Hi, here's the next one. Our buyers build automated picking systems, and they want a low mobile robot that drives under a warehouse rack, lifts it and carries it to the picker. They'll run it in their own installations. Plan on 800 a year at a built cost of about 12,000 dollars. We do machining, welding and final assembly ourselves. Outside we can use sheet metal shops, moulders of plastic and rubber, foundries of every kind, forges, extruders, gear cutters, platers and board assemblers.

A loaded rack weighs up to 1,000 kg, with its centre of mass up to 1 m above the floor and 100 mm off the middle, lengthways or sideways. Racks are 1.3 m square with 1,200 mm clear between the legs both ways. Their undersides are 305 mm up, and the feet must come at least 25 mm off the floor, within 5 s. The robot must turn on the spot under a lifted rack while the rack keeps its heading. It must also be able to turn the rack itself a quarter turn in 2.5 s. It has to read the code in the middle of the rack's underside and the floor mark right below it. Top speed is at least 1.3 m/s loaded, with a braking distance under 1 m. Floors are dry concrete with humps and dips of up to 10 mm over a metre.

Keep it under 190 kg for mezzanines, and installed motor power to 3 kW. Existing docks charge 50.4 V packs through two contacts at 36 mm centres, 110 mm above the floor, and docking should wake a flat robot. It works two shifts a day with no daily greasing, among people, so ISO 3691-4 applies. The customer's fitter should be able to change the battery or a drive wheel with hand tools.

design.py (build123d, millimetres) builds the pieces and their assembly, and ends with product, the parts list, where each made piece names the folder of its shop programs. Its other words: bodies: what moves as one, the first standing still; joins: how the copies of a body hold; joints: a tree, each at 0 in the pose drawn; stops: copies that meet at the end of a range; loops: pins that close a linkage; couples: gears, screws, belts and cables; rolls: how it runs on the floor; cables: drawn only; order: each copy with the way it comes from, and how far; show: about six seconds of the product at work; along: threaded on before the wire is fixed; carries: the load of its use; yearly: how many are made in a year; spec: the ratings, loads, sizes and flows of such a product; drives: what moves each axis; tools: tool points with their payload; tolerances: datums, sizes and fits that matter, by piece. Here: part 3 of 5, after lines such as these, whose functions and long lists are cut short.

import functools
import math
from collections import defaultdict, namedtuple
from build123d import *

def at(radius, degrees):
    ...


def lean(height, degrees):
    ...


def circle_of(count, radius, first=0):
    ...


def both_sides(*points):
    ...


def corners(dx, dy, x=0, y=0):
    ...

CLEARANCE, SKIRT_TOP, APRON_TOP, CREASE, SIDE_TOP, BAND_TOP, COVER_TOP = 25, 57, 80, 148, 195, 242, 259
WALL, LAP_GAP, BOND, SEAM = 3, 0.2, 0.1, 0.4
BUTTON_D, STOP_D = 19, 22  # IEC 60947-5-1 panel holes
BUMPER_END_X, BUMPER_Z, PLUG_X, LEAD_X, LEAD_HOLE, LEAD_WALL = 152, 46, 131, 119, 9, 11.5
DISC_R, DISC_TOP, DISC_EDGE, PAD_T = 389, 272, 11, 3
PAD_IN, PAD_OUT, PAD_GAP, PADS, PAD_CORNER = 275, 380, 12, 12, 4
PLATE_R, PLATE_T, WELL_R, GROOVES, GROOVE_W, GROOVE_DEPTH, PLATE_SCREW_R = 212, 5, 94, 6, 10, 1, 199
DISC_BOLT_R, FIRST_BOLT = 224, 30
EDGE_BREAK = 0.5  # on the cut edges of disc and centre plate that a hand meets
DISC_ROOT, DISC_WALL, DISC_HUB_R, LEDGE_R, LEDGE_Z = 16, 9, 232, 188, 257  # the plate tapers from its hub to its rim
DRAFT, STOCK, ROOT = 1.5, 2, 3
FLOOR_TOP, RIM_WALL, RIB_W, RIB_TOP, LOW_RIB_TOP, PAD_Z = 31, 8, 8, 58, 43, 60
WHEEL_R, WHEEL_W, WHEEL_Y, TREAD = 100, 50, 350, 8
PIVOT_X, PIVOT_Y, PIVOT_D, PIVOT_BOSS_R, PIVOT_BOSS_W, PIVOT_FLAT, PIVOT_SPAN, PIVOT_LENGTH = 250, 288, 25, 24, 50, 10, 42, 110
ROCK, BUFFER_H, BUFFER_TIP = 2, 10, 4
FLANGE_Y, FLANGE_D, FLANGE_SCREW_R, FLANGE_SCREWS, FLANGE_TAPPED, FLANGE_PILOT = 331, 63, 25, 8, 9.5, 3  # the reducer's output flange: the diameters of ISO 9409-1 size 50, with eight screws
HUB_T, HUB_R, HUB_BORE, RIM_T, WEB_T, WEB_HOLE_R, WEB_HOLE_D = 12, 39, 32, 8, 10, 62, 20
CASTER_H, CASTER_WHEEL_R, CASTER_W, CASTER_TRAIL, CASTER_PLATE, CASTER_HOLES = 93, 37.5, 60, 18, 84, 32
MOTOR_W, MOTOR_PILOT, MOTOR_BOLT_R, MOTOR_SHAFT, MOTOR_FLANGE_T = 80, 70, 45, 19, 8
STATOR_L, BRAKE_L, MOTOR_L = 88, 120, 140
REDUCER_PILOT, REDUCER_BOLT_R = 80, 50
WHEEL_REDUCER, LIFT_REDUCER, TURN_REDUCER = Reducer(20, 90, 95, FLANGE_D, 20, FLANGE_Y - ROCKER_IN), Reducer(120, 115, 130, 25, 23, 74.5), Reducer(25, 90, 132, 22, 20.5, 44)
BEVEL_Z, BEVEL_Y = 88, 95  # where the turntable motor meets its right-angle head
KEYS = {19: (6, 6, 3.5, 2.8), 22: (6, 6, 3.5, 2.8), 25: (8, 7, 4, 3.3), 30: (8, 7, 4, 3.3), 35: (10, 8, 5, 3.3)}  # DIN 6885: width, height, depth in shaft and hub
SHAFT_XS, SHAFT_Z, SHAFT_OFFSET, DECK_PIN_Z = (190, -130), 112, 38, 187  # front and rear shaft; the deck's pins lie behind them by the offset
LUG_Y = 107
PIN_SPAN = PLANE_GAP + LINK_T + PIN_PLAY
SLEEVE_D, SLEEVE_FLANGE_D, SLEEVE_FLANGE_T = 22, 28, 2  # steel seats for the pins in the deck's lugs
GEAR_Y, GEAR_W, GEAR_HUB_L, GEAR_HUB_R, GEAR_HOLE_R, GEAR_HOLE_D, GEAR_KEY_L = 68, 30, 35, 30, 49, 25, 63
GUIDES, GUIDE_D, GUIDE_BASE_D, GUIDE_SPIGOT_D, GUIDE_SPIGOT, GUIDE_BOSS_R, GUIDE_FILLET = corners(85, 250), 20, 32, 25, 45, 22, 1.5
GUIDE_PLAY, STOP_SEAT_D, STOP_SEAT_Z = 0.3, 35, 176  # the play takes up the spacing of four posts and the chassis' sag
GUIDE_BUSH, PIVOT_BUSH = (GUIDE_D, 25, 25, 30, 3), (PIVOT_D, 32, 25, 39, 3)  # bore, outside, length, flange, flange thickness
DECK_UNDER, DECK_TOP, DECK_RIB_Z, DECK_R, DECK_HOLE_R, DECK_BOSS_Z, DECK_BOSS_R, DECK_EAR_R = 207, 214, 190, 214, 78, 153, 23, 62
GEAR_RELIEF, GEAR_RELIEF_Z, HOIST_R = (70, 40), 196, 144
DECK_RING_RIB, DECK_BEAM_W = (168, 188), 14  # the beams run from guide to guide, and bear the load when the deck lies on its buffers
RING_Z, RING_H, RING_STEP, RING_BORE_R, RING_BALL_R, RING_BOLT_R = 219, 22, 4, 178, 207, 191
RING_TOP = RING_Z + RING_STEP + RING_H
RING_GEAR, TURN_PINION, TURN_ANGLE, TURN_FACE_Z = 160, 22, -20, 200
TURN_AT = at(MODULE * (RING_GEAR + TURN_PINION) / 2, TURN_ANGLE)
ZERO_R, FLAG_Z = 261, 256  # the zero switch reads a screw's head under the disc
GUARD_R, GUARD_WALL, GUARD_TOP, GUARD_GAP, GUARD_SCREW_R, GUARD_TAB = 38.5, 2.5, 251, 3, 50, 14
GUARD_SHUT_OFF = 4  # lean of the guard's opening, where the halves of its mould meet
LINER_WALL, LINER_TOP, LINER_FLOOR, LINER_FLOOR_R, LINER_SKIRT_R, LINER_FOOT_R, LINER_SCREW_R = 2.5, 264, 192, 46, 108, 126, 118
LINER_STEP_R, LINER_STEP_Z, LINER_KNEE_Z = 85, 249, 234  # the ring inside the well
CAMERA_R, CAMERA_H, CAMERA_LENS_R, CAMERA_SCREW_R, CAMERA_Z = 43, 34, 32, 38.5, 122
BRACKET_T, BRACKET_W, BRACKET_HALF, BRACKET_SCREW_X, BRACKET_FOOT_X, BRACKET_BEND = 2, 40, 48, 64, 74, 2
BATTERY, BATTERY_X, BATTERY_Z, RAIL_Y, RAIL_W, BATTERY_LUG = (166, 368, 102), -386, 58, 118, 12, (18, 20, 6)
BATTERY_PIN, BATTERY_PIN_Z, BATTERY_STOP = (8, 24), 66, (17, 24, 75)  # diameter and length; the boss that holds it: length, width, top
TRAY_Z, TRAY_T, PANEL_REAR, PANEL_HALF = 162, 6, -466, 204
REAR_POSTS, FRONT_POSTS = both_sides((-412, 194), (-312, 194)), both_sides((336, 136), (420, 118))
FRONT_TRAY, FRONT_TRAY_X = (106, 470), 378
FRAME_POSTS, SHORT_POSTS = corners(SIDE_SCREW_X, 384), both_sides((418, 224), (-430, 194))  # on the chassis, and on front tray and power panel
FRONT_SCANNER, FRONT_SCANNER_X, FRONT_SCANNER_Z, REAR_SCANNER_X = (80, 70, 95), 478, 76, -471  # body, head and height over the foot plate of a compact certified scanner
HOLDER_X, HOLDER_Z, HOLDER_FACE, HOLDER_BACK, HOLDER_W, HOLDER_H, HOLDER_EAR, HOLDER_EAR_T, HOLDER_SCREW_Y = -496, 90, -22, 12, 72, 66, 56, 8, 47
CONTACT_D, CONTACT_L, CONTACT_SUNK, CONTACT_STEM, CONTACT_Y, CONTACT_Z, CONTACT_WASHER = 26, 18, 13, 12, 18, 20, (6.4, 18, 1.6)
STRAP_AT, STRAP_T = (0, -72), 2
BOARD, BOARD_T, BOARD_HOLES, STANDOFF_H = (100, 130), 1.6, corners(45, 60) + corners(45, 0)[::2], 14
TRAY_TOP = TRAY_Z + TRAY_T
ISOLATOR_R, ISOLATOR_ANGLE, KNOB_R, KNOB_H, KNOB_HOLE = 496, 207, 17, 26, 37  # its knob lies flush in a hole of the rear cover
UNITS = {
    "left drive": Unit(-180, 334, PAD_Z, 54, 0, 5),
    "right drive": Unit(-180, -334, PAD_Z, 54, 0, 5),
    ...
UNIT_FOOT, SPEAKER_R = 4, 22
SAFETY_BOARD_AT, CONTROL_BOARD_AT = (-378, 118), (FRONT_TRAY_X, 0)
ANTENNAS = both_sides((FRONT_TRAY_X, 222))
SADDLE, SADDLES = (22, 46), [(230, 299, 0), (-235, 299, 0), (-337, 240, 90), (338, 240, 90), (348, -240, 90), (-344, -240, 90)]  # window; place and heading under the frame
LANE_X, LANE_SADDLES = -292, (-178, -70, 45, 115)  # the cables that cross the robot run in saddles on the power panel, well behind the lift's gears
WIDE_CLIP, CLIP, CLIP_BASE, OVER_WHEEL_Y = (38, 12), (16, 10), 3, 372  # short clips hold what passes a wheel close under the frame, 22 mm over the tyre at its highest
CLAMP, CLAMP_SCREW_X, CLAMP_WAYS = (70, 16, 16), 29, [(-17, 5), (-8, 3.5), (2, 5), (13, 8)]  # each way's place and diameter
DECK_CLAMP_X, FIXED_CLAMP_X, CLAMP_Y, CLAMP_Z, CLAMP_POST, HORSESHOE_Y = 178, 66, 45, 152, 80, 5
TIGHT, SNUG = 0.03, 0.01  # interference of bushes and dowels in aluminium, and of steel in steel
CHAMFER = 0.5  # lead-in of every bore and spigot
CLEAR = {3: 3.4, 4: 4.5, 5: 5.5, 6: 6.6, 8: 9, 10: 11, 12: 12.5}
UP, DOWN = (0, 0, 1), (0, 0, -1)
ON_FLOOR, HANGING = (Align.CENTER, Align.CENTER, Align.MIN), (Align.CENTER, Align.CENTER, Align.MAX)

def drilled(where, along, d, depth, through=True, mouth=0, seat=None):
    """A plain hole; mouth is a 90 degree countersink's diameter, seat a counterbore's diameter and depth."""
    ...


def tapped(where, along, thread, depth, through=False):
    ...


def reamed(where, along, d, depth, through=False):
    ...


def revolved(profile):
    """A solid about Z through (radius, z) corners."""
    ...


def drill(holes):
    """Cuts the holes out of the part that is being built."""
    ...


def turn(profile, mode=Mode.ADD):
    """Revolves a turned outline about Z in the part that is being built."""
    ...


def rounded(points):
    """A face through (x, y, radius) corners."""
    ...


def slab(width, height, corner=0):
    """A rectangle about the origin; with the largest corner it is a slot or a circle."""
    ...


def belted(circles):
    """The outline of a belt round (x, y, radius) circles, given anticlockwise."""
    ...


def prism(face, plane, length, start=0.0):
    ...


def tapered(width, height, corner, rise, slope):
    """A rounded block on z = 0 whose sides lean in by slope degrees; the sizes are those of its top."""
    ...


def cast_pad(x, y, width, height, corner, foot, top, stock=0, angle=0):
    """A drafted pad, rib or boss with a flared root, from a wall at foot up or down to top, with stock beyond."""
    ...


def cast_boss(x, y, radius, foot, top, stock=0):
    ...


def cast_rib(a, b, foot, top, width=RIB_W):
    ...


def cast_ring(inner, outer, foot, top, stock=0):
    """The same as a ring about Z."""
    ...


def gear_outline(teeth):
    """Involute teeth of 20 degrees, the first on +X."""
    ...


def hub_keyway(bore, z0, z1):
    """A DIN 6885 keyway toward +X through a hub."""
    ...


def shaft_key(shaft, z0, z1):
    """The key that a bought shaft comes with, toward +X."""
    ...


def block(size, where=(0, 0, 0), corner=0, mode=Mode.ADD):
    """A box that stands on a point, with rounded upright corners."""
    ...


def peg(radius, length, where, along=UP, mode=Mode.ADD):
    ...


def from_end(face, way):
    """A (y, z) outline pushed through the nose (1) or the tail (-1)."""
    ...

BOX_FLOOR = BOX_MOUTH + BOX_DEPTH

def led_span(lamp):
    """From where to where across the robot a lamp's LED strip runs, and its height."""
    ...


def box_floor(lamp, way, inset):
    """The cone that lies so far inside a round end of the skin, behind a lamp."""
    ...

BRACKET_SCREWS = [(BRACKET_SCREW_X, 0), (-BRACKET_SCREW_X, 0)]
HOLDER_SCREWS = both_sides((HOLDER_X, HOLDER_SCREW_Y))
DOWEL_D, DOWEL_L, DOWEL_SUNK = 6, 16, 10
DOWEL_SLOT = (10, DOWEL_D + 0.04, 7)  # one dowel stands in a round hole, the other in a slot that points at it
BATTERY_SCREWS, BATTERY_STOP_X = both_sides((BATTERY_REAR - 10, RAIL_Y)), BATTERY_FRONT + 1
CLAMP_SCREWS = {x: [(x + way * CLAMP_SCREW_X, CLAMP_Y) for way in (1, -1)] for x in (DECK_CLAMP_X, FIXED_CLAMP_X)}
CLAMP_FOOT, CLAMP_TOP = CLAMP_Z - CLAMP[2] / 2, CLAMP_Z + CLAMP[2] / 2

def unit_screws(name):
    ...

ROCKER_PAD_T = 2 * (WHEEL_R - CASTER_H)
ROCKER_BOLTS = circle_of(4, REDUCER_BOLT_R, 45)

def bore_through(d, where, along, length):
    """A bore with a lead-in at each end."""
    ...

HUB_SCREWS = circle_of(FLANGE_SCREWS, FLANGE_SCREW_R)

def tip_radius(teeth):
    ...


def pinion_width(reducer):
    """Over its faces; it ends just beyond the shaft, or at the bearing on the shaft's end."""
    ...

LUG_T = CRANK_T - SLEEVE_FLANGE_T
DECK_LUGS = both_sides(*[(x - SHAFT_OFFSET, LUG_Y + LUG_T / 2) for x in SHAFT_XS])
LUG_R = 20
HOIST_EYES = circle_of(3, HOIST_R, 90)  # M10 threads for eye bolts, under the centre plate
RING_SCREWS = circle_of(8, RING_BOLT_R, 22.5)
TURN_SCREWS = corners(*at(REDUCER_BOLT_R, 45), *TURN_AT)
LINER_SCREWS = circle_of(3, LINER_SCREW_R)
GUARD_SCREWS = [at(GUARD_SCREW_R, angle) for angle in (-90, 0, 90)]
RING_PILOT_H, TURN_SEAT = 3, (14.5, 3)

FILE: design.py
def deck_casting(stock=0):
    """A ribbed plate with a seat for the slewing ring; with stock it is the raw casting."""
    rib = lambda a, b: cast_rib(a, b, DECK_UNDER, DECK_RIB_Z + 1)
    with BuildPart() as casting:
        with BuildSketch(Plane.XY.offset(DECK_UNDER)):
            (x, y), ear, side = GUIDES[0], DECK_BOSS_R + 6, DECK_R - 40
            add(belted([(x, y, ear), (-x, y, ear), (-side, LUG_Y, 40), (-side, -LUG_Y, 40), (-x, -y, ear), (x, -y, ear), (*TURN_AT, DECK_EAR_R + 4), (side, LUG_Y, 40)]))
        extrude(amount=DECK_TOP - DECK_UNDER, taper=2 * DRAFT)
        add(cast_ring(RING_BORE_R - 8, RING_BALL_R - 4, DECK_TOP, RING_Z + (RING_PILOT_H if stock else 0), stock))
        if not stock:
            turn([(RING_BORE_R - 8 + lean(RING_PILOT_H, DRAFT), RING_Z + RING_PILOT_H), (RING_BORE_R - 0.05, RING_Z + RING_PILOT_H, CHAMFER), (RING_BORE_R - 0.05, RING_Z), (RING_BORE_R - 8, RING_Z)])
        under = [cast_ring(*DECK_RING_RIB, DECK_UNDER, DECK_RIB_Z), cast_ring(DECK_HOLE_R + 4, DECK_HOLE_R + 11, DECK_UNDER, DECK_RIB_Z + 6)]
        under += [cast_boss(x, y, 9, DECK_UNDER, DECK_RIB_Z + 0.5) for x, y in RING_SCREWS] + [cast_boss(x, y, DECK_BOSS_R, DECK_UNDER, DECK_BOSS_Z, stock) for x, y in GUIDES]
        under += [rib(at(DECK_HOLE_R + 8, angle), at(RING_BORE_R, angle)) for angle in range(30, 360, 60)]
        under += [cast_rib((x, y), (x, -y), DECK_UNDER, DECK_RIB_Z - 0.5, DECK_BEAM_W) for x, y in GUIDES[::2]] + [rib((x, y), (x * 0.2, y * 0.72)) for x, y in GUIDES]
        under += [cast_boss(*TURN_AT, DECK_EAR_R - 1, DECK_UNDER, TURN_FACE_Z, stock), *[cast_boss(x, y, 11, DECK_UNDER, DECK_RIB_Z - 1) for x, y in HOIST_EYES]]
        under += [cast_boss(x, y, 7, DECK_UNDER, CLAMP_TOP, stock) for x, y in CLAMP_SCREWS[DECK_CLAMP_X]]
        if stock:  # the ear is faced on both sides
            add(Pos(*TURN_AT, DECK_TOP) * tapered(2 * DECK_EAR_R, 2 * DECK_EAR_R, DECK_EAR_R, stock, 30))
        for x, y in DECK_LUGS:
            lug = cast_pad(x, y, 2 * LUG_R + 4, LUG_T + 2 * STOCK, 3, DECK_UNDER, DECK_PIN_Z - LUG_R)
            under.append(lug & prism(belted([(x, DECK_PIN_Z, LUG_R - 1), (x, DECK_TOP, LUG_R + 8)]), Plane.XZ, 600, -300))
        add(under)
        add(Pos(0, 0, DECK_UNDER - 1) * Solid.make_cone(DECK_HOLE_R, DECK_HOLE_R + 0.5, 9), mode=Mode.SUBTRACT)
    return casting.part


def deck_holes():
    holes = [tapped((x, y, RING_Z), DOWN, 8, 21) for x, y in RING_SCREWS] + [tapped((x, y, DECK_TOP), DOWN, 4, DECK_TOP - DECK_UNDER, True) for x, y in LINER_SCREWS]
    holes += [tapped((x, y, DECK_TOP), DOWN, 10, DECK_TOP - DECK_RIB_Z + 1, True) for x, y in HOIST_EYES]
    holes += [drilled((x, y, DECK_TOP), DOWN, CLEAR[8], DECK_TOP - TURN_FACE_Z, seat=TURN_SEAT) for x, y in TURN_SCREWS] + [tapped((0, ZERO_R, DECK_TOP), DOWN, 12, DECK_TOP - DECK_UNDER, True)]
    holes += [tapped((TURN_AT[0] + x, TURN_AT[1] + y, DECK_TOP), DOWN, 4, 8) for x, y in GUARD_SCREWS]
    holes += [reamed((x, y, DECK_BOSS_Z), UP, GUIDE_BUSH[1] - TIGHT, STOP_SEAT_Z - DECK_BOSS_Z, True) for x, y in GUIDES]
    holes += [tapped((x, y, CLAMP_TOP), UP, 6, 12) for x, y in CLAMP_SCREWS[DECK_CLAMP_X]]
    return holes + [reamed((x, y + math.copysign(LUG_T / 2, y), DECK_PIN_Z), (0, -math.copysign(1, y), 0), SLEEVE_D, LUG_T, True) for x, y in DECK_LUGS]


LUG_CUT = (72, 12, DECK_PIN_Z + 17)  # the slots that bring a lug to width: length, width, floor
LUG_SLOTS = [(x, y + way * (LUG_T + LUG_CUT[1]) / 2) for x, y in DECK_LUGS for way in (1, -1)]


def make_deck():
    with BuildPart() as deck:
        add(deck_casting())
        with BuildSketch(Plane.XY.offset(LUG_CUT[2])):
            with Locations(*LUG_SLOTS):
                SlotOverall(*LUG_CUT[:2])
        extrude(amount=-60, mode=Mode.SUBTRACT)
        block((*GEAR_RELIEF, 20), (SHAFT_XS[1], GEAR_Y + GEAR_W / 2, GEAR_RELIEF_Z - 20), 10, Mode.SUBTRACT)  # room over the lift gear
        bore_through(REDUCER_PILOT, (*TURN_AT, TURN_FACE_Z), UP, DECK_TOP - TURN_FACE_Z)
        for x, y in GUIDES:  # the upper buffer lies on the floor of each counterbore
            peg(STOP_SEAT_D / 2, DECK_TOP - STOP_SEAT_Z + 1, (x, y, STOP_SEAT_Z), mode=Mode.SUBTRACT)
        drill(deck_holes())
    return deck.part


GUARD_UNDER = GUARD_TOP - GUARD_WALL


def guard_cup(grow, top, corner=0):
    """The guard's drafted cup about the pinion's axis, grown from its inside by so much."""
    radius = lambda z: GUARD_R + grow + lean(GUARD_UNDER - z, 1)
    with BuildPart(mode=Mode.PRIVATE) as cup:
        Cone(radius(DECK_TOP), radius(top), top - DECK_TOP, align=ON_FLOOR)
        if corner:
            fillet(cup.edges().sort_by(Axis.Z)[-1], corner)
    return Pos(0, 0, DECK_TOP) * cup.part


def ring_room(grow, lid):
    """What the guard leaves free round the ring gear, up to the top of its lid or only to the lid's underside."""
    tip = tip_radius(RING_GEAR) + GUARD_GAP + grow
    over = [(tip - 8, GUARD_UNDER), (tip - 8, GUARD_TOP + 1), (0, GUARD_TOP + 1)] if lid else [(0, GUARD_UNDER)]
    return Pos(-TURN_AT[0], -TURN_AT[1]) * revolved([(0, DECK_TOP), (tip + lean(GUARD_UNDER - DECK_TOP, GUARD_SHUT_OFF), DECK_TOP), (tip, GUARD_UNDER), *over])


def make_pinion_guard():  # closes both nips of the turntable's gears to a hand under the raised disc
    with BuildPart() as guard:
        add(guard_cup(GUARD_WALL, GUARD_TOP, 2.4))
        with BuildSketch(Plane.XY.offset(DECK_TOP)):
            for spot in GUARD_SCREWS:
                SlotCenterPoint(Vector(spot) * 0.75, spot, GUARD_TAB)
        extrude(amount=GUARD_WALL)
        add(guard_cup(0, GUARD_UNDER, 0.5), mode=Mode.SUBTRACT)
        add(ring_room(0, lid=True), mode=Mode.SUBTRACT)
        drill([drilled((x, y, DECK_TOP + GUARD_WALL), DOWN, CLEAR[4], GUARD_WALL) for x, y in GUARD_SCREWS] + [drilled((0, 0, GUARD_TOP), DOWN, 18, GUARD_WALL)])
    return guard.part


DISC_UNDER = DISC_TOP - DISC_ROOT
DISC_BOLTS = circle_of(GROOVES, DISC_BOLT_R, FIRST_BOLT)
DISC_DOWELS = circle_of(2, DISC_BOLT_R)
PLATE_SCREWS = circle_of(GROOVES, PLATE_SCREW_R, FIRST_BOLT)
DISC_SEAT = (14.5, 9)


def disc_casting(stock=0):
    """Cast face down; with stock it is the raw casting."""
    edge, top = DISC_TOP - DISC_EDGE, DISC_TOP + stock
    outside = lambda z: DISC_R - lean(DISC_TOP - z, 2 * DRAFT)
    inside = lambda z: LEDGE_R + lean(DISC_TOP - z, 2 * DRAFT)
    with BuildPart() as casting:
        section = [(inside(top), top, 0), (inside(LEDGE_Z), LEDGE_Z, 2), (PLATE_R, LEDGE_Z, ROOT), (PLATE_R + 0.5, RING_TOP - stock, 0), (DISC_HUB_R, RING_TOP - stock, 0), (DISC_HUB_R + 1, DISC_UNDER, 6)]
        section += [(DISC_R - 9, DISC_TOP - DISC_WALL, 2), (DISC_R - 7, edge, 2), (outside(edge), edge, 2), (outside(top), top, 0)]
        with BuildSketch(Plane.XZ):
            add(rounded(section))
        revolve(axis=Axis.Z)
        add([cast_boss(x, y, 11, DISC_UNDER + 2, RING_TOP, stock) for x, y in DISC_BOLTS + DISC_DOWELS] + [cast_boss(0, ZERO_R, 8, DISC_UNDER + 4, FLAG_Z, stock)])
    return casting.part


def disc_holes():
    holes = [drilled((x, y, DISC_TOP), DOWN, CLEAR[8], DISC_TOP - RING_TOP, seat=DISC_SEAT) for x, y in DISC_BOLTS]
    holes += [tapped((x, y, DISC_TOP - PLATE_T), DOWN, 4, DISC_TOP - PLATE_T - LEDGE_Z, True) for x, y in PLATE_SCREWS]
    return holes + [reamed((*DISC_DOWELS[0], RING_TOP), UP, DOWEL_D + 0.02, 7), tapped((0, ZERO_R, FLAG_Z), UP, 6, 9.5)]


PLATE_PLAY = 1


def make_disc():
    with BuildPart() as disc:
        add(disc_casting())
        peg(PLATE_R + PLATE_PLAY, PLATE_T + 1, (0, 0, DISC_TOP - PLATE_T), mode=Mode.SUBTRACT)
        block(DOWEL_SLOT, (*DISC_DOWELS[1], RING_TOP), DOWEL_SLOT[1] / 2, Mode.SUBTRACT)
        drill(disc_holes())
        chamfer(disc.faces().sort_by(Axis.Z)[-1].edges(), EDGE_BREAK)
    return disc.part


PLATE_HOLES = [drilled((x, y, PLATE_T - GROOVE_DEPTH), DOWN, CLEAR[4], PLATE_T - GROOVE_DEPTH, mouth=9) for x, y in PLATE_SCREWS]


def plate_blank():
    return Face(Wire.make_circle(PLATE_R), [Wire.make_circle(WELL_R)])


def make_centre_plate():
    with BuildPart() as plate:
        extrude(plate_blank(), PLATE_T, UP)
        with BuildSketch(Plane.XY.offset(PLATE_T)):
            with PolarLocations((PLATE_R + WELL_R) / 2, GROOVES, FIRST_BOLT):
                Rectangle(PLATE_R - WELL_R + 10, GROOVE_W)
        extrude(amount=-GROOVE_DEPTH, mode=Mode.SUBTRACT)
        chamfer(plate.edges().group_by(Axis.Z)[-1] + plate.faces().sort_by(Axis.Z)[0].inner_wires()[0].edges(), EDGE_BREAK)
        drill(PLATE_HOLES)
    return plate.part


def make_pad():
    with BuildPart() as pad:
        with BuildSketch() as outline:
            Circle(PAD_OUT)
            Circle(PAD_IN, mode=Mode.SUBTRACT)
            tip = PAD_GAP / 2 / math.sin(math.pi / PADS)
            Polygon((tip, 0), *[Vector(tip, 0) + Vector(at(2 * PAD_OUT, way * 180 / PADS)) for way in (-1, 1)], align=None, mode=Mode.INTERSECT)
            fillet(outline.vertices().filter_by(lambda v: abs(v.Y) > 1), PAD_CORNER)
        extrude(amount=PAD_T)
    return pad.part


LINER_FOOT_TOP = DECK_TOP + LINER_WALL
CAMERA_SCREWS = circle_of(2, CAMERA_SCREW_R, 90)


def liner_face():
    """The well's upper face, from the camera's hole out to the foot."""
    return [(CAMERA_LENS_R + 1, LINER_FLOOR, 0), (LINER_FLOOR_R, LINER_FLOOR, 2), (LINER_STEP_R - 1, LINER_KNEE_Z, 6), (LINER_STEP_R, LINER_STEP_Z, 3.5), (WELL_R - 2, LINER_STEP_Z, 1), (WELL_R - 1, LINER_TOP, 3.5), (LINER_SKIRT_R - 2, LINER_TOP, 3.5), (LINER_SKIRT_R, LINER_FOOT_TOP, 1), (LINER_FOOT_R, LINER_FOOT_TOP, 0)]


def liner_back():
    w, knee = LINER_WALL, LINER_WALL * 0.41
    return [(CAMERA_LENS_R + 1, LINER_FLOOR - w, 0), (LINER_FLOOR_R + knee, LINER_FLOOR - w, 2 + w), (LINER_STEP_R - 1 + w, LINER_KNEE_Z - knee, 6 + w), (LINER_STEP_R + w, LINER_STEP_Z - w, 1), (WELL_R - 2 + w, LINER_STEP_Z - w, 1 + w), (WELL_R - 1 + w, LINER_TOP - w, 1), (LINER_SKIRT_R - 2 - w, LINER_TOP - w, 1), (LINER_SKIRT_R - w, DECK_TOP, 1 + w), (LINER_FOOT_R, DECK_TOP, 0)]


def make_well_liner():
    with BuildPart() as liner:
        with BuildSketch(Plane.XZ):
            add(rounded(liner_face() + liner_back()[::-1]))
        revolve(axis=Axis.Z)
        drill([drilled((x, y, z), DOWN, CLEAR[4], LINER_WALL) for spots, z in ((LINER_SCREWS, LINER_FOOT_TOP), (CAMERA_SCREWS, LINER_FLOOR)) for x, y in spots])
    return liner.part


# ================================================================ trays and brackets

STANDOFF_HOLE = 4.2


def board_posts(centre):
    return [(centre[0] + x, centre[1] + y) for x, y in BOARD_HOLES]


def tray_holes(names, board, extra=()):
    spots = [(spot, UNITS[name].thread) for name in names for spot in unit_screws(name)] + list(extra)
    return [tapped((x, y, TRAY_T), DOWN, thread, TRAY_T, True) for (x, y), thread in spots] + [drilled((x, y, TRAY_T), DOWN, STANDOFF_HOLE, TRAY_T) for x, y in board_posts(board)]


REAR_UNITS = [name for name, unit in UNITS.items() if unit.z == TRAY_TOP and unit.x < 0]
FRONT_UNITS = [name for name, unit in UNITS.items() if unit.z == TRAY_TOP and unit.x > 0]
REAR_TRAY_HOLES = tray_holes(REAR_UNITS, SAFETY_BOARD_AT, [(spot, 6) for spot in SHORT_POSTS[2:]])
FRONT_TRAY_HOLES = tray_holes(FRONT_UNITS, CONTROL_BOARD_AT, [(spot, 6) for spot in ANTENNAS + SHORT_POSTS[:2]])


def tray_blank(outline, posts, windows):
    with BuildSketch(mode=Mode.PRIVATE) as blank:
        add(outline)
        add(windows, mode=Mode.SUBTRACT)
        with Locations(*posts):
            Circle(CLEAR[6] / 2, mode=Mode.SUBTRACT)
    return blank.sketch.face()


def rear_tray_blank():
    left = [(LANE_X + SADDLE[0] / 2 + 3, PANEL_HALF, 8), (PANEL_REAR, PANEL_HALF, 24), (PANEL_REAR, 50, 6), (REAR_SCANNER_X - 32, 50, 6)]
    return tray_blank(rounded(left + [(x, -y, r) for x, y, r in left[::-1]]), REAR_POSTS, [Pos(*SAFETY_BOARD_AT) * slab(60, 90, 10)])


def front_tray_blank():
    windows = [Pos(FRONT_TRAY_X, way * 108) * slab(64, 36, 10) for way in (1, -1)] + [Pos(*UNITS["speaker"][:2]) * slab(2 * SPEAKER_R, 2 * SPEAKER_R, SPEAKER_R)]
    return tray_blank(Pos(FRONT_TRAY_X, 0) * slab(*FRONT_TRAY, 12), FRONT_POSTS, windows)


def make_power_panel():  # carries the power gear over the battery, and stays when that is drawn out
    with BuildPart() as tray:
        extrude(rear_tray_blank(), TRAY_T, UP)
        drill(REAR_TRAY_HOLES)
    return tray.part


def make_front_tray():
    with BuildPart() as tray:
        extrude(front_tray_blank(), TRAY_T, UP)
        drill(FRONT_TRAY_HOLES)
    return tray.part


CONTACT_SPOTS = both_sides((HOLDER_FACE + CONTACT_SUNK, CONTACT_Y))
HOLDER_FACE_HOLES = [drilled((HOLDER_FACE, y, CONTACT_Z), (1, 0, 0), CONTACT_STEM, HOLDER_BACK - HOLDER_FACE, seat=(CONTACT_D + 0.2, CONTACT_SUNK)) for _, y in CONTACT_SPOTS]
HOLDER_EAR_HOLES = [drilled((0, y, HOLDER_EAR_T), DOWN, CLEAR[5], HOLDER_EAR_T) for _, y in HOLDER_SCREWS]


def holder_outline():
    left = [(HOLDER_EAR, 0, 0), (HOLDER_EAR, HOLDER_EAR_T, 0), (HOLDER_W / 2, HOLDER_EAR_T, 5.5), (HOLDER_W / 2, HOLDER_H, 6)]
    return rounded(left + [(-y, z, r) for y, z, r in left[::-1]])


def make_contact_holder():  # insulates the two charging contacts
    with BuildPart() as holder:
        add(prism(holder_outline(), Plane.YZ, HOLDER_BACK - HOLDER_FACE, HOLDER_FACE))
        drill(HOLDER_FACE_HOLES + HOLDER_EAR_HOLES)
    return holder.part


STEM_R, STEM_END = CONTACT_STEM / 2 + 0.045, HOLDER_FACE + CONTACT_SUNK - HOLDER_BACK
CONTACT_PROFILE = [(0, STEM_END), (STEM_R, STEM_END, CHAMFER), (STEM_R, 0), (CONTACT_D / 2, 0, CHAMFER), (CONTACT_D / 2, CONTACT_L, 2), (0, CONTACT_L)]
CONTACT_HOLE = tapped((0, 0, STEM_END), UP, 6, 13)


def make_charge_contact():  # its knurled stem runs through the holder, so that the cable's lug is clamped on copper
    with BuildPart() as contact:
        turn(CONTACT_PROFILE)
        drill([CONTACT_HOLE])
    return contact.part


BRACKET_CAMERA_SCREWS = circle_of(2, CAMERA_SCREW_R)


def make_camera_bracket():
    t, r = BRACKET_T, BRACKET_BEND
    under = [(BRACKET_FOOT_X, PAD_Z, 0), (BRACKET_HALF, PAD_Z, r + t), (BRACKET_HALF, CAMERA_Z, r)]
    over = [(BRACKET_HALF + t, CAMERA_Z + t, r + t), (BRACKET_HALF + t, PAD_Z + t, r), (BRACKET_FOOT_X, PAD_Z + t, 0)]
    mirrored = lambda points: [(-x, z, radius) for x, z, radius in points[::-1]]
    with BuildPart() as bracket:
        with BuildSketch(Plane.XZ):
            add(rounded(under + mirrored(under) + mirrored(over) + over))
        extrude(amount=BRACKET_W / 2, both=True)
        drill([drilled((x, y, PAD_Z + t), DOWN, CLEAR[5], t) for x, y in BRACKET_SCREWS] + [drilled((x, y, CAMERA_Z + t), DOWN, CLEAR[4], t) for x, y in BRACKET_CAMERA_SCREWS])
    return bracket.part


def make_board():
    with BuildPart() as board:
        with BuildSketch():
            RectangleRounded(*BOARD, 2)
            with Locations(*BOARD_HOLES):
                Circle(1.6, mode=Mode.SUBTRACT)
        extrude(amount=BOARD_T)
    return board.part


def make_safety_board():
    return make_board()


def make_control_board():
    return make_board()


# ================================================================ bought parts, to their catalogue sizes

HEADS = {"ISO4762": {3: (5.5, 3), 4: (7, 4), 5: (8.5, 5), 6: (10, 6), 8: (13, 8), 10: (16, 10)}, "ISO7380": {3: (5.7, 1.65), 4: (7.6, 2.2), 5: (9.5, 2.75), 6: (10.5, 3.3), 8: (14, 4.4)}, "ISO10642": {4: (8.96, 2.48), 8: (17.92, 4.96)}}
HEX_KEYS = {"ISO4762": {3: 2.5, 4: 3, 5: 4, 6: 5, 8: 6, 10: 8}, "ISO7380": {3: 2, 4: 2.5, 5: 3, 6: 4, 8: 5}, "ISO10642": {4: 2.5, 8: 5}}


def hexagon(across, z0, z1, mode=Mode.ADD):
    add(prism(Face(Wire.make_polygon(circle_of(6, across / math.sqrt(3)))), Plane.XY, z1 - z0, z0), mode=mode)


@functools.cache
def make_screw(standard, d, length):
    (head, high), r, tip = HEADS[standard][d], d / 2, min(0.12 * d, 0.6)
    top = 0 if standard == "ISO10642" else high
    crown = {"ISO4762": [(r, 0), (head / 2, 0), (head / 2, high, high / 10)], "ISO10642": [(r, -high), (head / 2, 0)],
             "ISO7380": [(r, 0), (head / 2, 0), (head / 2, 0.15 * high), (0.45 * head, 0.4 * high), (0.35 * head, 0.75 * high), (0.26 * head, high)]}[standard]
    with BuildPart() as screw:
        turn([(0, -length), (r, -length, tip), *crown, (0, top)])
        hexagon(HEX_KEYS[standard][d], top - 0.55 * high, top, Mode.SUBTRACT)
    return screw.part


@functools.cache
def make_ring(bore, outside, width):
    with BuildPart() as ring:
        turn([(bore / 2, 0), (outside / 2, 0), (outside / 2, width), (bore / 2, width)])
    return ring.part


def make_set_screw():
    with BuildPart() as screw:
        turn([(0, -10), (3, -10, 0.6), (3, 0), (0, 0)])
        hexagon(3, -3, 0, Mode.SUBTRACT)
    return screw.part


def make_dowel(d=DOWEL_D, length=DOWEL_L):
    with BuildPart() as dowel:
        turn([(0, 0), (d / 2, 0, d / 10), (d / 2, length, d / 10), (0, length)])
    return dowel.part


def make_bearing_ring(bearing, outer):
    bore, outside, width = bearing
    middle = bore + 0.32 * (outside - bore)
    return make_ring(middle + 0.1, outside, width) if outer else make_ring(bore, middle, width)


def make_flanged_bush(bore, outside, length, flange, thickness):
    with BuildPart() as bush:
        turn([(bore / 2, -thickness, CHAMFER), (flange / 2, -thickness), (flange / 2, 0), (outside / 2, 0), (outside / 2, length - thickness, CHAMFER), (bore / 2, length - thickness, CHAMFER)])
    return bush.part


def make_key(seat, length):
    width, height, _, _ = KEYS[seat]
    with BuildPart() as key:
        add(prism(slab(width, length), Plane.YZ, height))
    return key.part


def make_nut(across, d, high):
    with BuildPart() as nut:
        hexagon(across, 0, high)
        corner, cut = across / math.sqrt(3), lean(across / math.sqrt(3) - across / 2, 38)
        turn([(d / 2, 0), (across / 2 - 0.01, 0), (corner + 0.01, cut), (corner + 0.01, high - cut), (across / 2 - 0.01, high), (d / 2, high)], Mode.INTERSECT)
    return nut.part


def make_grommet():
    with BuildPart() as grommet:
        turn([(2, -1.5), (6, -1.5, CHAMFER), (6, 0), (LEAD_HOLE / 2 + 0.2, 0), (LEAD_HOLE / 2 + 0.2, 4, CHAMFER), (2, 4)])
    return grommet.part


def make_wire_saddle(window):
    """It hangs from z = 0, and the cables run along X."""
    with BuildPart() as saddle:
        block((20 if window == SADDLE else 16, window[0] + 6, CLIP_BASE), (0, 0, -CLIP_BASE), 2)
        with BuildSketch(Plane.YZ.offset(-3)):
            with Locations((0, -CLIP_BASE - window[1] / 2)):
                RectangleRounded(window[0] + 4, window[1] + 4, 4)
                RectangleRounded(*window, 2, mode=Mode.SUBTRACT)
        extrude(amount=6)
    return saddle.part


def make_cable_clamp():
    """About its middle; the cables run along Y."""
    with BuildPart() as clamp:
        block(CLAMP, (0, 0, -CLAMP[2] / 2), 3)
        for x, d in CLAMP_WAYS:
            peg(d / 2, CLAMP[1], (x, -CLAMP[1] / 2, 0), NORTH, Mode.SUBTRACT)
        for way in (1, -1):
            peg(CLEAR[6] / 2, CLAMP[2], (way * CLAMP_SCREW_X, 0, -CLAMP[2] / 2), mode=Mode.SUBTRACT)
    return clamp.part


def make_clinch_nut():
    with BuildPart() as nut:
        turn([(2.5, -0.9), (3.2, -0.9), (3.2, 0), (4.35, 0), (4.35, 2), (2.5, 2)])
    return nut.part


def make_hex_spacer(length):
    with BuildPart() as spacer:
        hexagon(10, 0, length)
        turn([(0, -10), (3, -10, 0.6), (3, 0), (0, 0)])
        peg(3, 14, (0, 0, length), DOWN, Mode.SUBTRACT)
    return spacer.part


def make_buffer():
    with BuildPart() as buffer:
        turn([(0, -10), (3, -10, 0.6), (3, 0), (9, 0), (9, 3), (BUFFER_TIP, BUFFER_H), (0, BUFFER_H)])
    return buffer.part


def make_static_strap():  # drags on the floor
    upper = [(10, 0, 0), (-14, 0, 8), (-48, STRAP_T - CLEARANCE, 8), (-66, STRAP_T - CLEARANCE, 0)]
    lower = [(-66, -CLEARANCE, 0), (-47.4, -CLEARANCE, 10), (-13.4, -STRAP_T, 6), (10, -STRAP_T, 0)]
    with BuildPart() as strap:
        add(prism(rounded(upper + lower), Plane.XZ, 20, -10))
        peg(CLEAR[5] / 2, STRAP_T, (0, 0, 0), DOWN, Mode.SUBTRACT)
    return strap.part


CASTER_PLATE_T, CASTER_NUT = 8, (13, 8, 6.8)


def make_caster_plate():
    with BuildPart() as plate:
        block((CASTER_PLATE, CASTER_PLATE, CASTER_PLATE_T), (0, 0, -CASTER_PLATE_T), 10)
        peg(35, 5, (0, 0, -8), DOWN)
        turn([(0, -13), (10, -13), (10, -8), (14, -8), (14, -3), (0, -3)], Mode.SUBTRACT)
        for x, y in corners(CASTER_HOLES, CASTER_HOLES):
            peg(CLEAR[8] / 2, CASTER_PLATE_T, (x, y, 0), DOWN, Mode.SUBTRACT)
    return plate.part


CASTER_AXLE = (-CASTER_TRAIL, 0, CASTER_WHEEL_R - CASTER_H)


def make_caster_fork():
    with BuildPart() as fork:
        turn([(0, -17), (34, -17, 1), (34, -13.05), (9.95, -13.05), (9.95, -7.95), (13.95, -7.95), (13.95, -3.05), (0, -3.05)])
        add(prism(rounded([(-32, -16.5, 0), (-32, CASTER_AXLE[2] - 14, 13), (-6, CASTER_AXLE[2] - 14, 13), (30, -16.5, 0)]), Plane.XZ, 13, -6.5))
        peg(7.5, 20, (CASTER_AXLE[0], -10, CASTER_AXLE[2]), (0, 1, 0), Mode.SUBTRACT)
    return fork.part


def make_caster_wheel():
    half = [(7.45, 6.7), (14, 6.7), (14, 7.5), (CASTER_WHEEL_R, 7.5, 2), (CASTER_WHEEL_R, CASTER_W / 2, 2), (28, CASTER_W / 2), (26, CASTER_W / 2 - 4), (0, CASTER_W / 2 - 4)]
    with BuildPart() as wheels:
        turn([(r, -z, *more) for r, z, *more in half[::-1]] + half)
    return wheels.part


MOTOR_BOLTS = circle_of(4, MOTOR_BOLT_R, 45)
MOTOR_PLUGS = {"power": ((MOTOR_W / 2 + 9, 14, -76), 20), "encoder": ((MOTOR_W / 2 + 9, -14, -128), 16)}  # middle and width of the swivelling plugs


def motor_plug(kind, foot):
    (x, y, z), width = MOTOR_PLUGS[kind]
    block((x + width / 2 - foot, width, width), ((x + width / 2 + foot) / 2, y, z - width / 2), 2)


def motor_section():
    return slab(MOTOR_W, MOTOR_W, 6).cut(*[Pos(x * 1.25, y * 1.25) * slab(28, 28, 6) for x, y in MOTOR_BOLTS]).face()


def make_motor_stator():
    with BuildPart() as stator:
        block((MOTOR_W, MOTOR_W, MOTOR_FLANGE_T), (0, 0, -MOTOR_FLANGE_T), 7)
        add(prism(motor_section(), Plane.XY, STATOR_L - MOTOR_FLANGE_T, -STATOR_L))
        peg(MOTOR_PILOT / 2 - 0.02, 3, (0, 0, 0))
        turn([(0, -STATOR_L), (7.5, -STATOR_L), (7.5, -78), (22.5, -78), (22.5, -14), (10, -14), (10, 3), (0, 3)], Mode.SUBTRACT)
        motor_plug("power", MOTOR_W / 2 - 2)
        for x, y in MOTOR_BOLTS:
            peg(CLEAR[5] / 2, MOTOR_FLANGE_T, (x, y, 0), DOWN, Mode.SUBTRACT)
    return stator.part


def make_motor_brake():
    with BuildPart() as brake:
        add(prism(motor_section(), Plane.XY, BRAKE_L - STATOR_L, -BRAKE_L))
        turn([(0, -BRAKE_L), (5, -BRAKE_L), (5, -99), (27, -99), (27, -94), (7.5, -94), (7.5, -STATOR_L), (0, -STATOR_L)], Mode.SUBTRACT)
    return brake.part


def make_motor_encoder():
    with BuildPart() as encoder:
        turn([(0, -MOTOR_L), (30, -MOTOR_L, 3), (30, -BRAKE_L), (5, -BRAKE_L), (5, -126), (18, -126), (18, -130), (0, -130)])
        motor_plug("encoder", 20)
    return encoder.part

def make_motor_rotor():
    with BuildPart() as rotor:  # encoder disc, brake disc, magnets, shaft
        turn([(0, -129), (17, -129), (17, -127), (4.5, -127), (4.5, -98.5), (26, -98.5), (26, -94.5), (7.45, -94.5), (7.45, -77.9), (22, -77.9), (22, -14.1), (9.95, -14.1), (9.95, 4), (MOTOR_SHAFT / 2, 4), (MOTOR_SHAFT / 2, 35, 1), (0, 35)])
        shaft_key(MOTOR_SHAFT, 8, 33)
    return rotor.part


def motor_face(reducer):
    """Where the motor sits on a reducer whose output points up from z = 0."""
    return Pos(0, BEVEL_Y, -BEVEL_Z) * Rot(90, 0, 0) if reducer == TURN_REDUCER else Pos(0, 0, -reducer.length)


def input_length(reducer):
    return BEVEL_Y - 12 if reducer == TURN_REDUCER else 62


def carrier_foot(reducer):
    return -BEVEL_Z - 8 if reducer == TURN_REDUCER else 43 - reducer.length


def neck_radius(reducer):
    """Of the output, where it runs in its bearings."""
    return 27.45 if reducer == WHEEL_REDUCER else 17.45


def make_reducer_case(reducer):
    seat, r = motor_face(reducer), reducer.body / 2
    with BuildPart() as case:
        if reducer == TURN_REDUCER:
            block((84, 84, reducer.length - 46), (0, 0, -reducer.length), 10)
            peg(r - 2, 46, (0, 0, 0), DOWN)
            add(seat * Solid.make_cylinder(36, BEVEL_Y - 30))
        else:
            peg(r, reducer.length - 22, (0, 0, 0), DOWN)
        if reducer.body < 2 * REDUCER_BOLT_R:
            block((reducer.body, reducer.body, 20), (0, 0, -20), 8)
        add(seat * prism(slab(MOTOR_W, MOTOR_W, 7), Plane.XY, 22))
        nose = reducer.collar if reducer == WHEEL_REDUCER else 3
        turn([(0, 0), (REDUCER_PILOT / 2 - 0.02, 0), (REDUCER_PILOT / 2 - 0.02, nose, CHAMFER), (0, nose)])
        neck, gears = neck_radius(reducer) + 0.05, max(carrier_foot(reducer), -46)
        turn([(0, carrier_foot(reducer) - 0.5), (11.5, carrier_foot(reducer) - 0.5), (11.5, gears - 0.6), (34, gears - 0.6), (34, -20), (neck, -20), (neck, nose), (0, nose)] if reducer == TURN_REDUCER else [(0, carrier_foot(reducer) - 0.1), (r - 11, carrier_foot(reducer) - 0.1), (r - 11, -20), (neck, -20), (neck, nose), (0, nose)], Mode.SUBTRACT)
        add(seat * revolved([(0, 0), (MOTOR_PILOT / 2, 0), (MOTOR_PILOT / 2, 4), (17, 4), (17, 36), (20, 36), (20, 40), (8, 40), (8, input_length(reducer) + 1), (0, input_length(reducer) + 1)]), mode=Mode.SUBTRACT)
        for x, y in MOTOR_BOLTS:
            add(seat * Pos(x, y) * Solid.make_cylinder(2.5, 14), mode=Mode.SUBTRACT)
        for x, y in ROCKER_BOLTS:
            peg(4, 19, (x, y, 0), DOWN, Mode.SUBTRACT)
    return case.part


def make_reducer_input(reducer):
    with BuildPart() as hub:
        turn([(MOTOR_SHAFT / 2, 5, CHAMFER), (16.95, 5), (16.95, 36.05), (19.95, 36.05), (19.95, 39.9), (7.95, 39.9), (7.95, input_length(reducer)), (0, input_length(reducer)), (0, 37), (MOTOR_SHAFT / 2, 37)])
        hub_keyway(MOTOR_SHAFT, 5, 35)
    return hub.part


def make_reducer_output(reducer):
    foot, r = carrier_foot(reducer), reducer.shaft / 2
    carrier = [(11, foot), (11, -46.5), (33, -46.5), (33, -20.1)] if reducer == TURN_REDUCER else [(reducer.body / 2 - 12, foot), (reducer.body / 2 - 12, -20.1)]
    sun = [(0, foot)] if reducer == TURN_REDUCER else [(0, foot + 20), (8.2, foot + 20), (8.2, foot)]
    with BuildPart() as output:
        neck = [*sun, *carrier, (neck_radius(reducer), -20.1)]
        if reducer == WHEEL_REDUCER:
            turn([*neck, (neck_radius(reducer), reducer.collar + 0.1), (r, reducer.collar + 0.1), (r, reducer.tip, CHAMFER), (HUB_BORE / 2, reducer.tip), (HUB_BORE / 2, reducer.tip - 6), (0, reducer.tip - 6)])
            for x, y in HUB_SCREWS:
                peg(3, FLANGE_TAPPED, (x, y, reducer.tip), DOWN, Mode.SUBTRACT)
        else:
            turn([*neck, (neck_radius(reducer), reducer.collar), (r, reducer.collar), (r, reducer.tip, 1), (4, reducer.tip), (4, reducer.tip - 18), (0, reducer.tip - 18)])
            shaft_key(reducer.shaft, reducer.collar + 1, reducer.collar + pinion_width(reducer) - 2)
    return output.part


RING_TONGUE = RING_Z + (RING_H + RING_STEP) / 2


def make_inner_ring():
    with BuildPart() as ring:
        turn([(RING_BORE_R, RING_Z, CHAMFER), (RING_BALL_R - 0.05, RING_Z), (RING_BALL_R - 0.05, RING_TONGUE - 5.9), (RING_BALL_R + 5.85, RING_TONGUE), (RING_BALL_R - 0.05, RING_TONGUE + 5.9), (RING_BALL_R - 0.05, RING_Z + RING_H), (RING_BORE_R, RING_Z + RING_H, CHAMFER)])
        drill([drilled((x, y, RING_Z + RING_H), DOWN, CLEAR[8], RING_H) for x, y in RING_SCREWS])
    return ring.part


def make_geared_ring():
    with BuildPart() as ring:
        add(prism(gear_outline(RING_GEAR), Plane.XY, RING_H, RING_TOP - RING_H))
        add(revolved([(0, RING_Z), (RING_BALL_R, RING_Z), (RING_BALL_R, RING_TONGUE - 6), (RING_BALL_R + 6, RING_TONGUE), (RING_BALL_R, RING_TONGUE + 6), (RING_BALL_R, RING_TOP + 1), (0, RING_TOP + 1)]), mode=Mode.SUBTRACT)
        bolts = [Pos(x, y, RING_Z) * Solid.make_cylinder(4, 2 * RING_H) for x, y in DISC_BOLTS]
        add(bolts + [Pos(x, y, RING_TOP - DOWEL_SUNK) * Solid.make_cylinder((DOWEL_D - SNUG) / 2, RING_H) for x, y in DISC_DOWELS], mode=Mode.SUBTRACT)
    return ring.part


def make_battery():
    """Its lugs and its four angled plugs are at the rear, and a grip is at each end."""
    rear = -BATTERY[0] / 2
    with BuildPart() as battery:
        block(BATTERY, corner=6)
        for x, y, z in BATTERY_PORTS.values():
            block((20, 16, 28), (x + 1, y, z - 28), 3)
        for x, y in BATTERY_SCREWS:
            block((2 * BATTERY_LUG[0], *BATTERY_LUG[1:]), (rear, y, 0), 4)
            peg(CLEAR[6] / 2, BATTERY_LUG[2], (x - BATTERY_X, y, 0), mode=Mode.SUBTRACT)
        for way in (1, -1):
            block((10, 110, 24), (way * rear, 0, BATTERY[2] - 38), 3, Mode.SUBTRACT)  # hand grips
        drill([drilled((-rear, 0, BATTERY_PIN_Z - BATTERY_Z), WEST, BATTERY_PIN[0] + 0.4, 13, False, 12)])
    return battery.part


BATTERY_PORTS = {pole: (-BATTERY[0] / 2 - 9, y, 84) for pole, y in (("minus", -80), ("plus", -100), ("switch", -146), ("data", 100))}

# Sockets and terminals of the bolted units: place on the unit, way out, radius
EAST, WEST, NORTH, SOUTH = (1, 0, 0), (-1, 0, 0), (0, 1, 0), (0, -1, 0)
DRIVE_PORTS = {name: ((x, y, 96), UP, r) for name, x, y, r in [("plus", -34, 22, 6), ("minus", -34, -22, 6), ("motor a", 34, 22, 7), ("encoder a", 12, 22, 5), ("motor b", 34, -22, 7), ("encoder b", 12, -22, 5), ("bus in", -11, 22, 5), ("bus out", -11, -22, 5), ("enable", -11, 0, 5), ("speed", 12, 0, 5)]}
COMPUTER_PORTS = {name: ((x, y, 58), UP, 5) for name, x, y in [("supply", -30, 70), ("control", 20, 70), ("front scanner", 20, 25), ("rear scanner", -30, 40), ("shelf camera", -30, 10), ("floor camera", -30, -20), ("radio", 20, 48), ("speaker", 20, -60)]}
SCANNER_PORTS = {"data": ((-26, -45, 36), SOUTH, 5), "field": ((-26, 45, 36), NORTH, 5), "select": ((-14, 45, 36), NORTH, 5)}
CONTROLLER_PORTS = {name: ((15 * k - 30, y, 106), UP, 4.5) for y, row in (
    (12, ["board", "rear stop", "left speed", "rear bumper", "front stop"]), (-12, ["front bumper", "field select", "front scanner", "right speed"])) for k, name in enumerate(row)}
CONTACTOR_PORTS = {"in": ((0, -30, 24), SOUTH, 6), "out": ((0, 30, 24), NORTH, 6), "coil": ((0, 0, 52), UP, 4)}
PORTS = {
    "left drive": DRIVE_PORTS, "right drive": DRIVE_PORTS, "computer": COMPUTER_PORTS,
    "converter": {name: ((-18, y, 36), UP, 4.5) for name, y in [("out", -26), ("in plus", -14), ("dock plus", -4), ("in minus", 6)]},
    "front scanner": SCANNER_PORTS, "rear scanner": {"data": ((-16, -35, 22), SOUTH, 5)}, "safety controller": CONTROLLER_PORTS,
    "isolator": {"in": ((0, -11, 52), UP, 6), "out": ((0, 11, 52), UP, 6)},
    "fuse": {"in": ((0, -28, 24), SOUTH, 6), "out": ((-7, 28, 24), NORTH, 6), "branch": ((7, 28, 24), NORTH, 6), "tap": ((7, -17, 40), UP, 3.5), "dock out": ((7, -8, 40), UP, 3.5), "dock in": ((-7, 12, 40), UP, 3.5)},
    "charge contactor": {**CONTACTOR_PORTS, "tap": ((-10, 10, 52), UP, 4)}, "main contactor": {**CONTACTOR_PORTS, "out": ((26, 12, 24), EAST, 6), "second out": ((26, -12, 24), EAST, 6)},
    "minus bar": {"in": ((-7, -11, 36), UP, 6), "left drive": ((22, 12, 12), EAST, 6), "right drive": ((22, -12, 12), EAST, 6), "contact": ((-7, 11, 36), UP, 6), "converter": ((8, 12, 36), UP, 4)},
    "radio": {"data": ((0, -30, 14), SOUTH, 5), "near": ((20, 30, 14), NORTH, 3), "far": ((-20, 0, 29), UP, 3)},
    "speaker": {"in": ((0, 31, 10), NORTH, 3)},
}


def unit_foot(name, size):
    """A unit's mounting flange with its holes, and its sockets."""
    unit = UNITS[name]
    block((*size, UNIT_FOOT), corner=4)
    for where, way, radius in PORTS[name].values():
        peg(radius, 9, where, -Vector(way))
    for way in (1, -1):
        peg(CLEAR[unit.thread] / 2, UNIT_FOOT, (way * unit.dx, way * unit.dy, 0), mode=Mode.SUBTRACT)


def make_servo_drive():
    with BuildPart() as drive:
        block((94, 70, 90), corner=3)
        add([prism(Pos(x, way * 35) * slab(5, 10), Plane.XY, 74, 8) for x in range(-36, 37, 9) for way in (1, -1)], mode=Mode.SUBTRACT)
        unit_foot("left drive", (120, 70))
    return drive.part


def make_computer():
    with BuildPart() as computer:
        block((100, 180, 52), corner=4)
        add([prism(Pos(way * 50, y) * slab(12, 6), Plane.XY, 50, 8) for y in range(-77, 78, 11) for way in (1, -1)], mode=Mode.SUBTRACT)
        unit_foot("computer", (70, 214))
    return computer.part


def make_converter():
    with BuildPart() as converter:
        block((58, 70, 30), corner=3)
        unit_foot("converter", (84, 70))
    return converter.part


def make_safety_controller():
    with BuildPart() as controller:
        block((76, 46, 100), corner=3)
        unit_foot("safety controller", (100, 46))
    return controller.part


def make_front_scanner():
    body, head, height = FRONT_SCANNER
    top = UNIT_FOOT + height
    with BuildPart() as scanner:
        block((body, body, 50), corner=8)
        turn([(0, 50), (head / 2, 50), (head / 2, 60), (head / 2 - 4, 61), (head / 2, top - 12), (head / 2, top, 2), (0, top)])
        unit_foot("front scanner", (60, 114))
    return scanner.part


def make_rear_scanner():
    with BuildPart() as scanner:
        block((60, 60, 34), corner=8)
        turn([(0, 34), (26, 34), (26, 46), (24, 47), (26, 66), (26, 71, 2), (0, 71)])
        unit_foot("rear scanner", (50, 90))
    return scanner.part


def make_isolator():
    with BuildPart() as isolator:
        block((42, 42, 46), corner=5)
        peg(KNOB_R + 2.5, 23, (0, 0, KNOB_H), EAST)
        peg(KNOB_R, 10, (14, 0, KNOB_H), EAST, Mode.SUBTRACT)  # a cup round the knob
        add(prism(Pos(0, KNOB_H) * slab(9, 2 * KNOB_R - 4, 4), Plane.YZ, 13, 14))
        block((10, 2, 8), (24, 0, KNOB_H - 4), mode=Mode.SUBTRACT)  # the lock's keyway
        unit_foot("isolator", (20, 66))
    return isolator.part


def make_fuse():
    with BuildPart() as holder:
        block((30, 48, 34), corner=4)
        unit_foot("fuse", (60, 24))
    return holder.part


def make_contactor(name):
    with BuildPart() as contactor:
        block((42, 50, 34), corner=8)
        turn([(0, 34), (20, 34), (20, 46, 2), (0, 46)])
        unit_foot(name, (64, 30))
    return contactor.part


def make_minus_bar():
    with BuildPart() as bar:
        block((34, 42, 31), corner=3)
        unit_foot("minus bar", (58, 14))
    return bar.part


def make_radio():
    with BuildPart() as radio:
        block((74, 50, 24), corner=3)
        unit_foot("radio", (96, 40))
    return radio.part


def make_speaker():  # sounds down through its tray and out of the caster's well
    with BuildPart() as speaker:
        turn([(0, 0), (27, 0), (27, 26, 2), (0, 26)])
        unit_foot("speaker", (76, 20))
        turn([(0, 0), (SPEAKER_R, 0), (8, 8), (0, 7)], Mode.SUBTRACT)
    return speaker.part


def make_antenna():
    with BuildPart() as antenna:
        turn([(0, -7), (3, -7, 0.6), (3, 0), (7, 0), (7, 12), (5, 14), (4, 68, 2), (0, 68)])
    return antenna.part


CAMERA_PORT = ((*at(CAMERA_R + 6, 45), -CAMERA_H / 2), (*at(1, 45), 0))


def make_camera():
    """Its lens and ring lamp look up from z = 0."""
    with BuildPart() as camera:
        turn([(0, -CAMERA_H), (CAMERA_R, -CAMERA_H, 1), (CAMERA_R, 0, 1), (CAMERA_LENS_R, 0), (CAMERA_LENS_R, 5, 1), (CAMERA_LENS_R - 4, 5), (CAMERA_LENS_R - 4, 4), (8, 4), (8, 6), (6, 6), (5, 3), (0, 3)])
        peg(5, 9, CAMERA_PORT[0], -Vector(CAMERA_PORT[1]))
        for x, y in CAMERA_SCREWS:
            peg(2, 9, (x, y, 0), DOWN, Mode.SUBTRACT)
        for x, y in BRACKET_CAMERA_SCREWS:
            peg(2, 9, (x, y, -CAMERA_H), UP, Mode.SUBTRACT)
    return camera.part


SWITCH_L = 50


def make_proximity_switch(nut_z):
    """Its face at z = 0, its lock nut already run on."""
    with BuildPart() as switch:
        turn([(0, -SWITCH_L), (4, -SWITCH_L), (4, -SWITCH_L + 4), (6, -SWITCH_L + 4), (6, 0, CHAMFER), (0, 0)])
        hexagon(17, nut_z - 4, nut_z)
    return switch.part


BUTTON_L, STOP_L = 22, 42


def make_push_button():
    with BuildPart() as button:
        turn([(0, -BUTTON_L), (7, -BUTTON_L), (7, -14), (BUTTON_D / 2, -14, CHAMFER), (BUTTON_D / 2, 0), (11, 0), (11, 2, 1), (8.5, 2), (8.5, 1), (7.5, 1), (7.5, 2), (0, 2)])
    return button.part


def make_stop_body():
    with BuildPart() as body:
        turn([(0, -STOP_L), (10, -STOP_L), (10, -16), (STOP_D / 2, -16, CHAMFER), (STOP_D / 2, 0), (15, 0), (15, 5, 1), (10, 5), (10, 12), (0, 12)])
    return body.part


def make_stop_head():
    with BuildPart() as head:
        with BuildSketch(Plane.XZ):
            add(rounded([(0, 12, 0), (19, 12, 1), (19, 21, 3), (0, 24, 0)]))
        revolve(axis=Axis.Z)
    return head.part


def make_panel_nut(d):
    with BuildPart() as nut:
        hexagon(d + 4, 0, 4)
        peg(d / 2, 4, (0, 0, 0), mode=Mode.SUBTRACT)
    return nut.part


LED_T = 2.5


def make_led_strip(lamp, side, way):
    y0, y1, z = led_span(lamp)
    with BuildPart() as strip:
        add(from_end(Pos(side * (y0 + y1) / 2, z) * slab(y1 - y0, 10), way))
        add(box_floor(lamp, way, BOX_FLOOR - BOND - LED_T), mode=Mode.INTERSECT)
        add(box_floor(lamp, way, BOX_FLOOR - BOND), mode=Mode.SUBTRACT)
    return strip.part


# ================================================================ where every copy sits, and the order of assembly

WHERE, BODY_OF, PLACE_OF, SCREWS = defaultdict(list), {}, {}, {}
JOINS, JOINTS, LOOPS, COUPLES, STOPS, DRIVES, ROLLERS = [], [], [], [], [], [], []
ALONG_Y = Rot(-90, 0, 0)  # turns a piece's Z to the robot's left
FLIP = Rot(180, 0, 0)
SIDES = {1: "left", -1: "right"}


def put(piece, body, *places):
    """Sets copies of a piece on a body and gives their names."""
    names = []
    for place in places:
        WHERE[piece].append(place)
        names.append(f"{piece}-{len(WHERE[piece])}")
        BODY_OF[names[-1]], PLACE_OF[names[-1]] = body, place
    return names


def numbers(vector):
    return [round(v, 3) + 0.0 for v in vector]


def way_of(place, direction=UP):
    return (place * Pos(*direction)).position - place.position


def step(names, way=UP, travel=260):
    return {"put": list(names), "from": numbers(way), "travel": travel}


def screws(standard, d, length, body, places):
    """Screws whose heads bear at these places, and the step that drives them in."""
    piece = f"{dict(ISO4762='Cap', ISO7380='Button', ISO10642='Sunk')[standard]} screw M{d}x{length}"
    SCREWS[piece] = (standard, d, length)
    return step(put(piece, body, *places), way_of(places[0]), length + 6)


def cap_screws(d, length, body, places):
    return screws("ISO4762", d, length, body, places)


def button_screws(d, length, body, places):
    return screws("ISO7380", d, length, body, places)


def level(spots, z, frame=Location()):
    return [frame * Pos(x, y, z) for x, y in spots]


def join(names, other, how):
    JOINS.extend([name, other, how] for name in names)


def hinge(name, on, moves, place, **more):
    JOINTS.append({"name": name, "type": "hinge", "on": on, "moves": moves, "at": numbers(place.position), "axis": numbers(way_of(place)), **more})


def group(name, steps, way=UP, travel=260):
    return [{"group": name, "steps": steps}, step([f"@{name}"], way, travel)]


def caster(name, on, place):
    """A twin-wheel swivel caster, trailing, bolted through the pad of a rocker or a lever."""
    fork_place = Pos(place.position)
    axle = fork_place * Pos(*CASTER_AXLE) * ALONG_Y
    parts = put("Caster plate", on, place) + put("Caster fork", f"{name} fork", fork_place) + put("Caster wheel", f"{name} wheel", axle)
    hinge(f"{name} swivel", on, f"{name} fork", fork_place)
    hinge(f"{name} wheel", f"{name} fork", f"{name} wheel", axle)
    ROLLERS.append([f"{name} wheel", parts[2]])
    holes = corners(CASTER_HOLES, CASTER_HOLES)
    nuts = put("Caster nut", on, *[seat * FLIP for seat in level(holes, -CASTER_PLATE_T, place)])
    fit_nuts = [{"put": [nut], "path": [[0, math.copysign(5.5, y), 0], [0, 0, -90]]} for nut, (_, y) in zip(nuts, holes)]  # up beside the wheels
    return [step(parts, DOWN, 40), *fit_nuts, cap_screws(8, 30, on, level(holes, ROCKER_PAD_T, place))]


def pinned(body, face, piece="Link pin"):
    """A link pin, screwed into a seat in a face whose Z points out of it."""
    return step(put(piece, body, face * Pos(0, 0, PIN_SPAN)), way_of(face), 50)


def pivoted(piece, body, frame, x, out):
    """A rocker or lever with its bushes and its pin; gives the casting, the steps that bush it, and the step that puts the pin through."""
    pivot = frame * Pos(x, PIVOT_Y, 0) * ALONG_Y
    casting = put(piece, body, frame)
    bushes = put("Pivot bush", body, pivot * Pos(0, 0, -PIVOT_BOSS_W / 2), pivot * Pos(0, 0, PIVOT_BOSS_W / 2) * FLIP)
    join(bushes, casting[0], "press")
    return casting[0], [{"put": casting}, step(bushes[:1], -Vector(out), 30), step(bushes[1:], out, 30)], step(put("Pivot pin", "chassis", pivot * Rot(0, 0, 90)), out, 100)


def pivot_screws(x, way):
    return cap_screws(10, 45, "chassis", level([(x, way * PIVOT_Y + side * PIVOT_SPAN) for side in (1, -1)], WHEEL_R + PIVOT_FLAT))


def gearmotor(name, kind, reducer, on, place, driven, joint, spin=0, plugs=0):
    """A reducer at a place, its output on the driven body, and its motor; gives the steps that fit each."""
    seat, rotor = place * motor_face(reducer) * Rot(0, 0, plugs), f"{name} rotor"
    case, hub, output = put(f"{kind} reducer", on, place) + put(f"{kind} reducer input", rotor, seat) + put(f"{kind} reducer output", driven, place * Rot(0, 0, spin))
    motor = put("Motor stator", on, seat) + put("Motor brake", on, seat) + put("Motor encoder", on, seat) + put("Motor rotor", rotor, seat)
    hinge(rotor, on, rotor, seat)
    COUPLES.append({"follows": rotor, "drive": joint, "ratio": reducer.ratio * (-1 if name == "right wheel" else 1), "between": [hub, output], "unit": True})
    MOTORS[name] = motor
    fit_motor = [step(motor, -way_of(seat), 45), cap_screws(5, 20, on, [seat * Pos(x, y, -MOTOR_FLANGE_T) * FLIP for x, y in MOTOR_BOLTS])]
    return step([case, hub, output], -way_of(place), 70), fit_motor, output
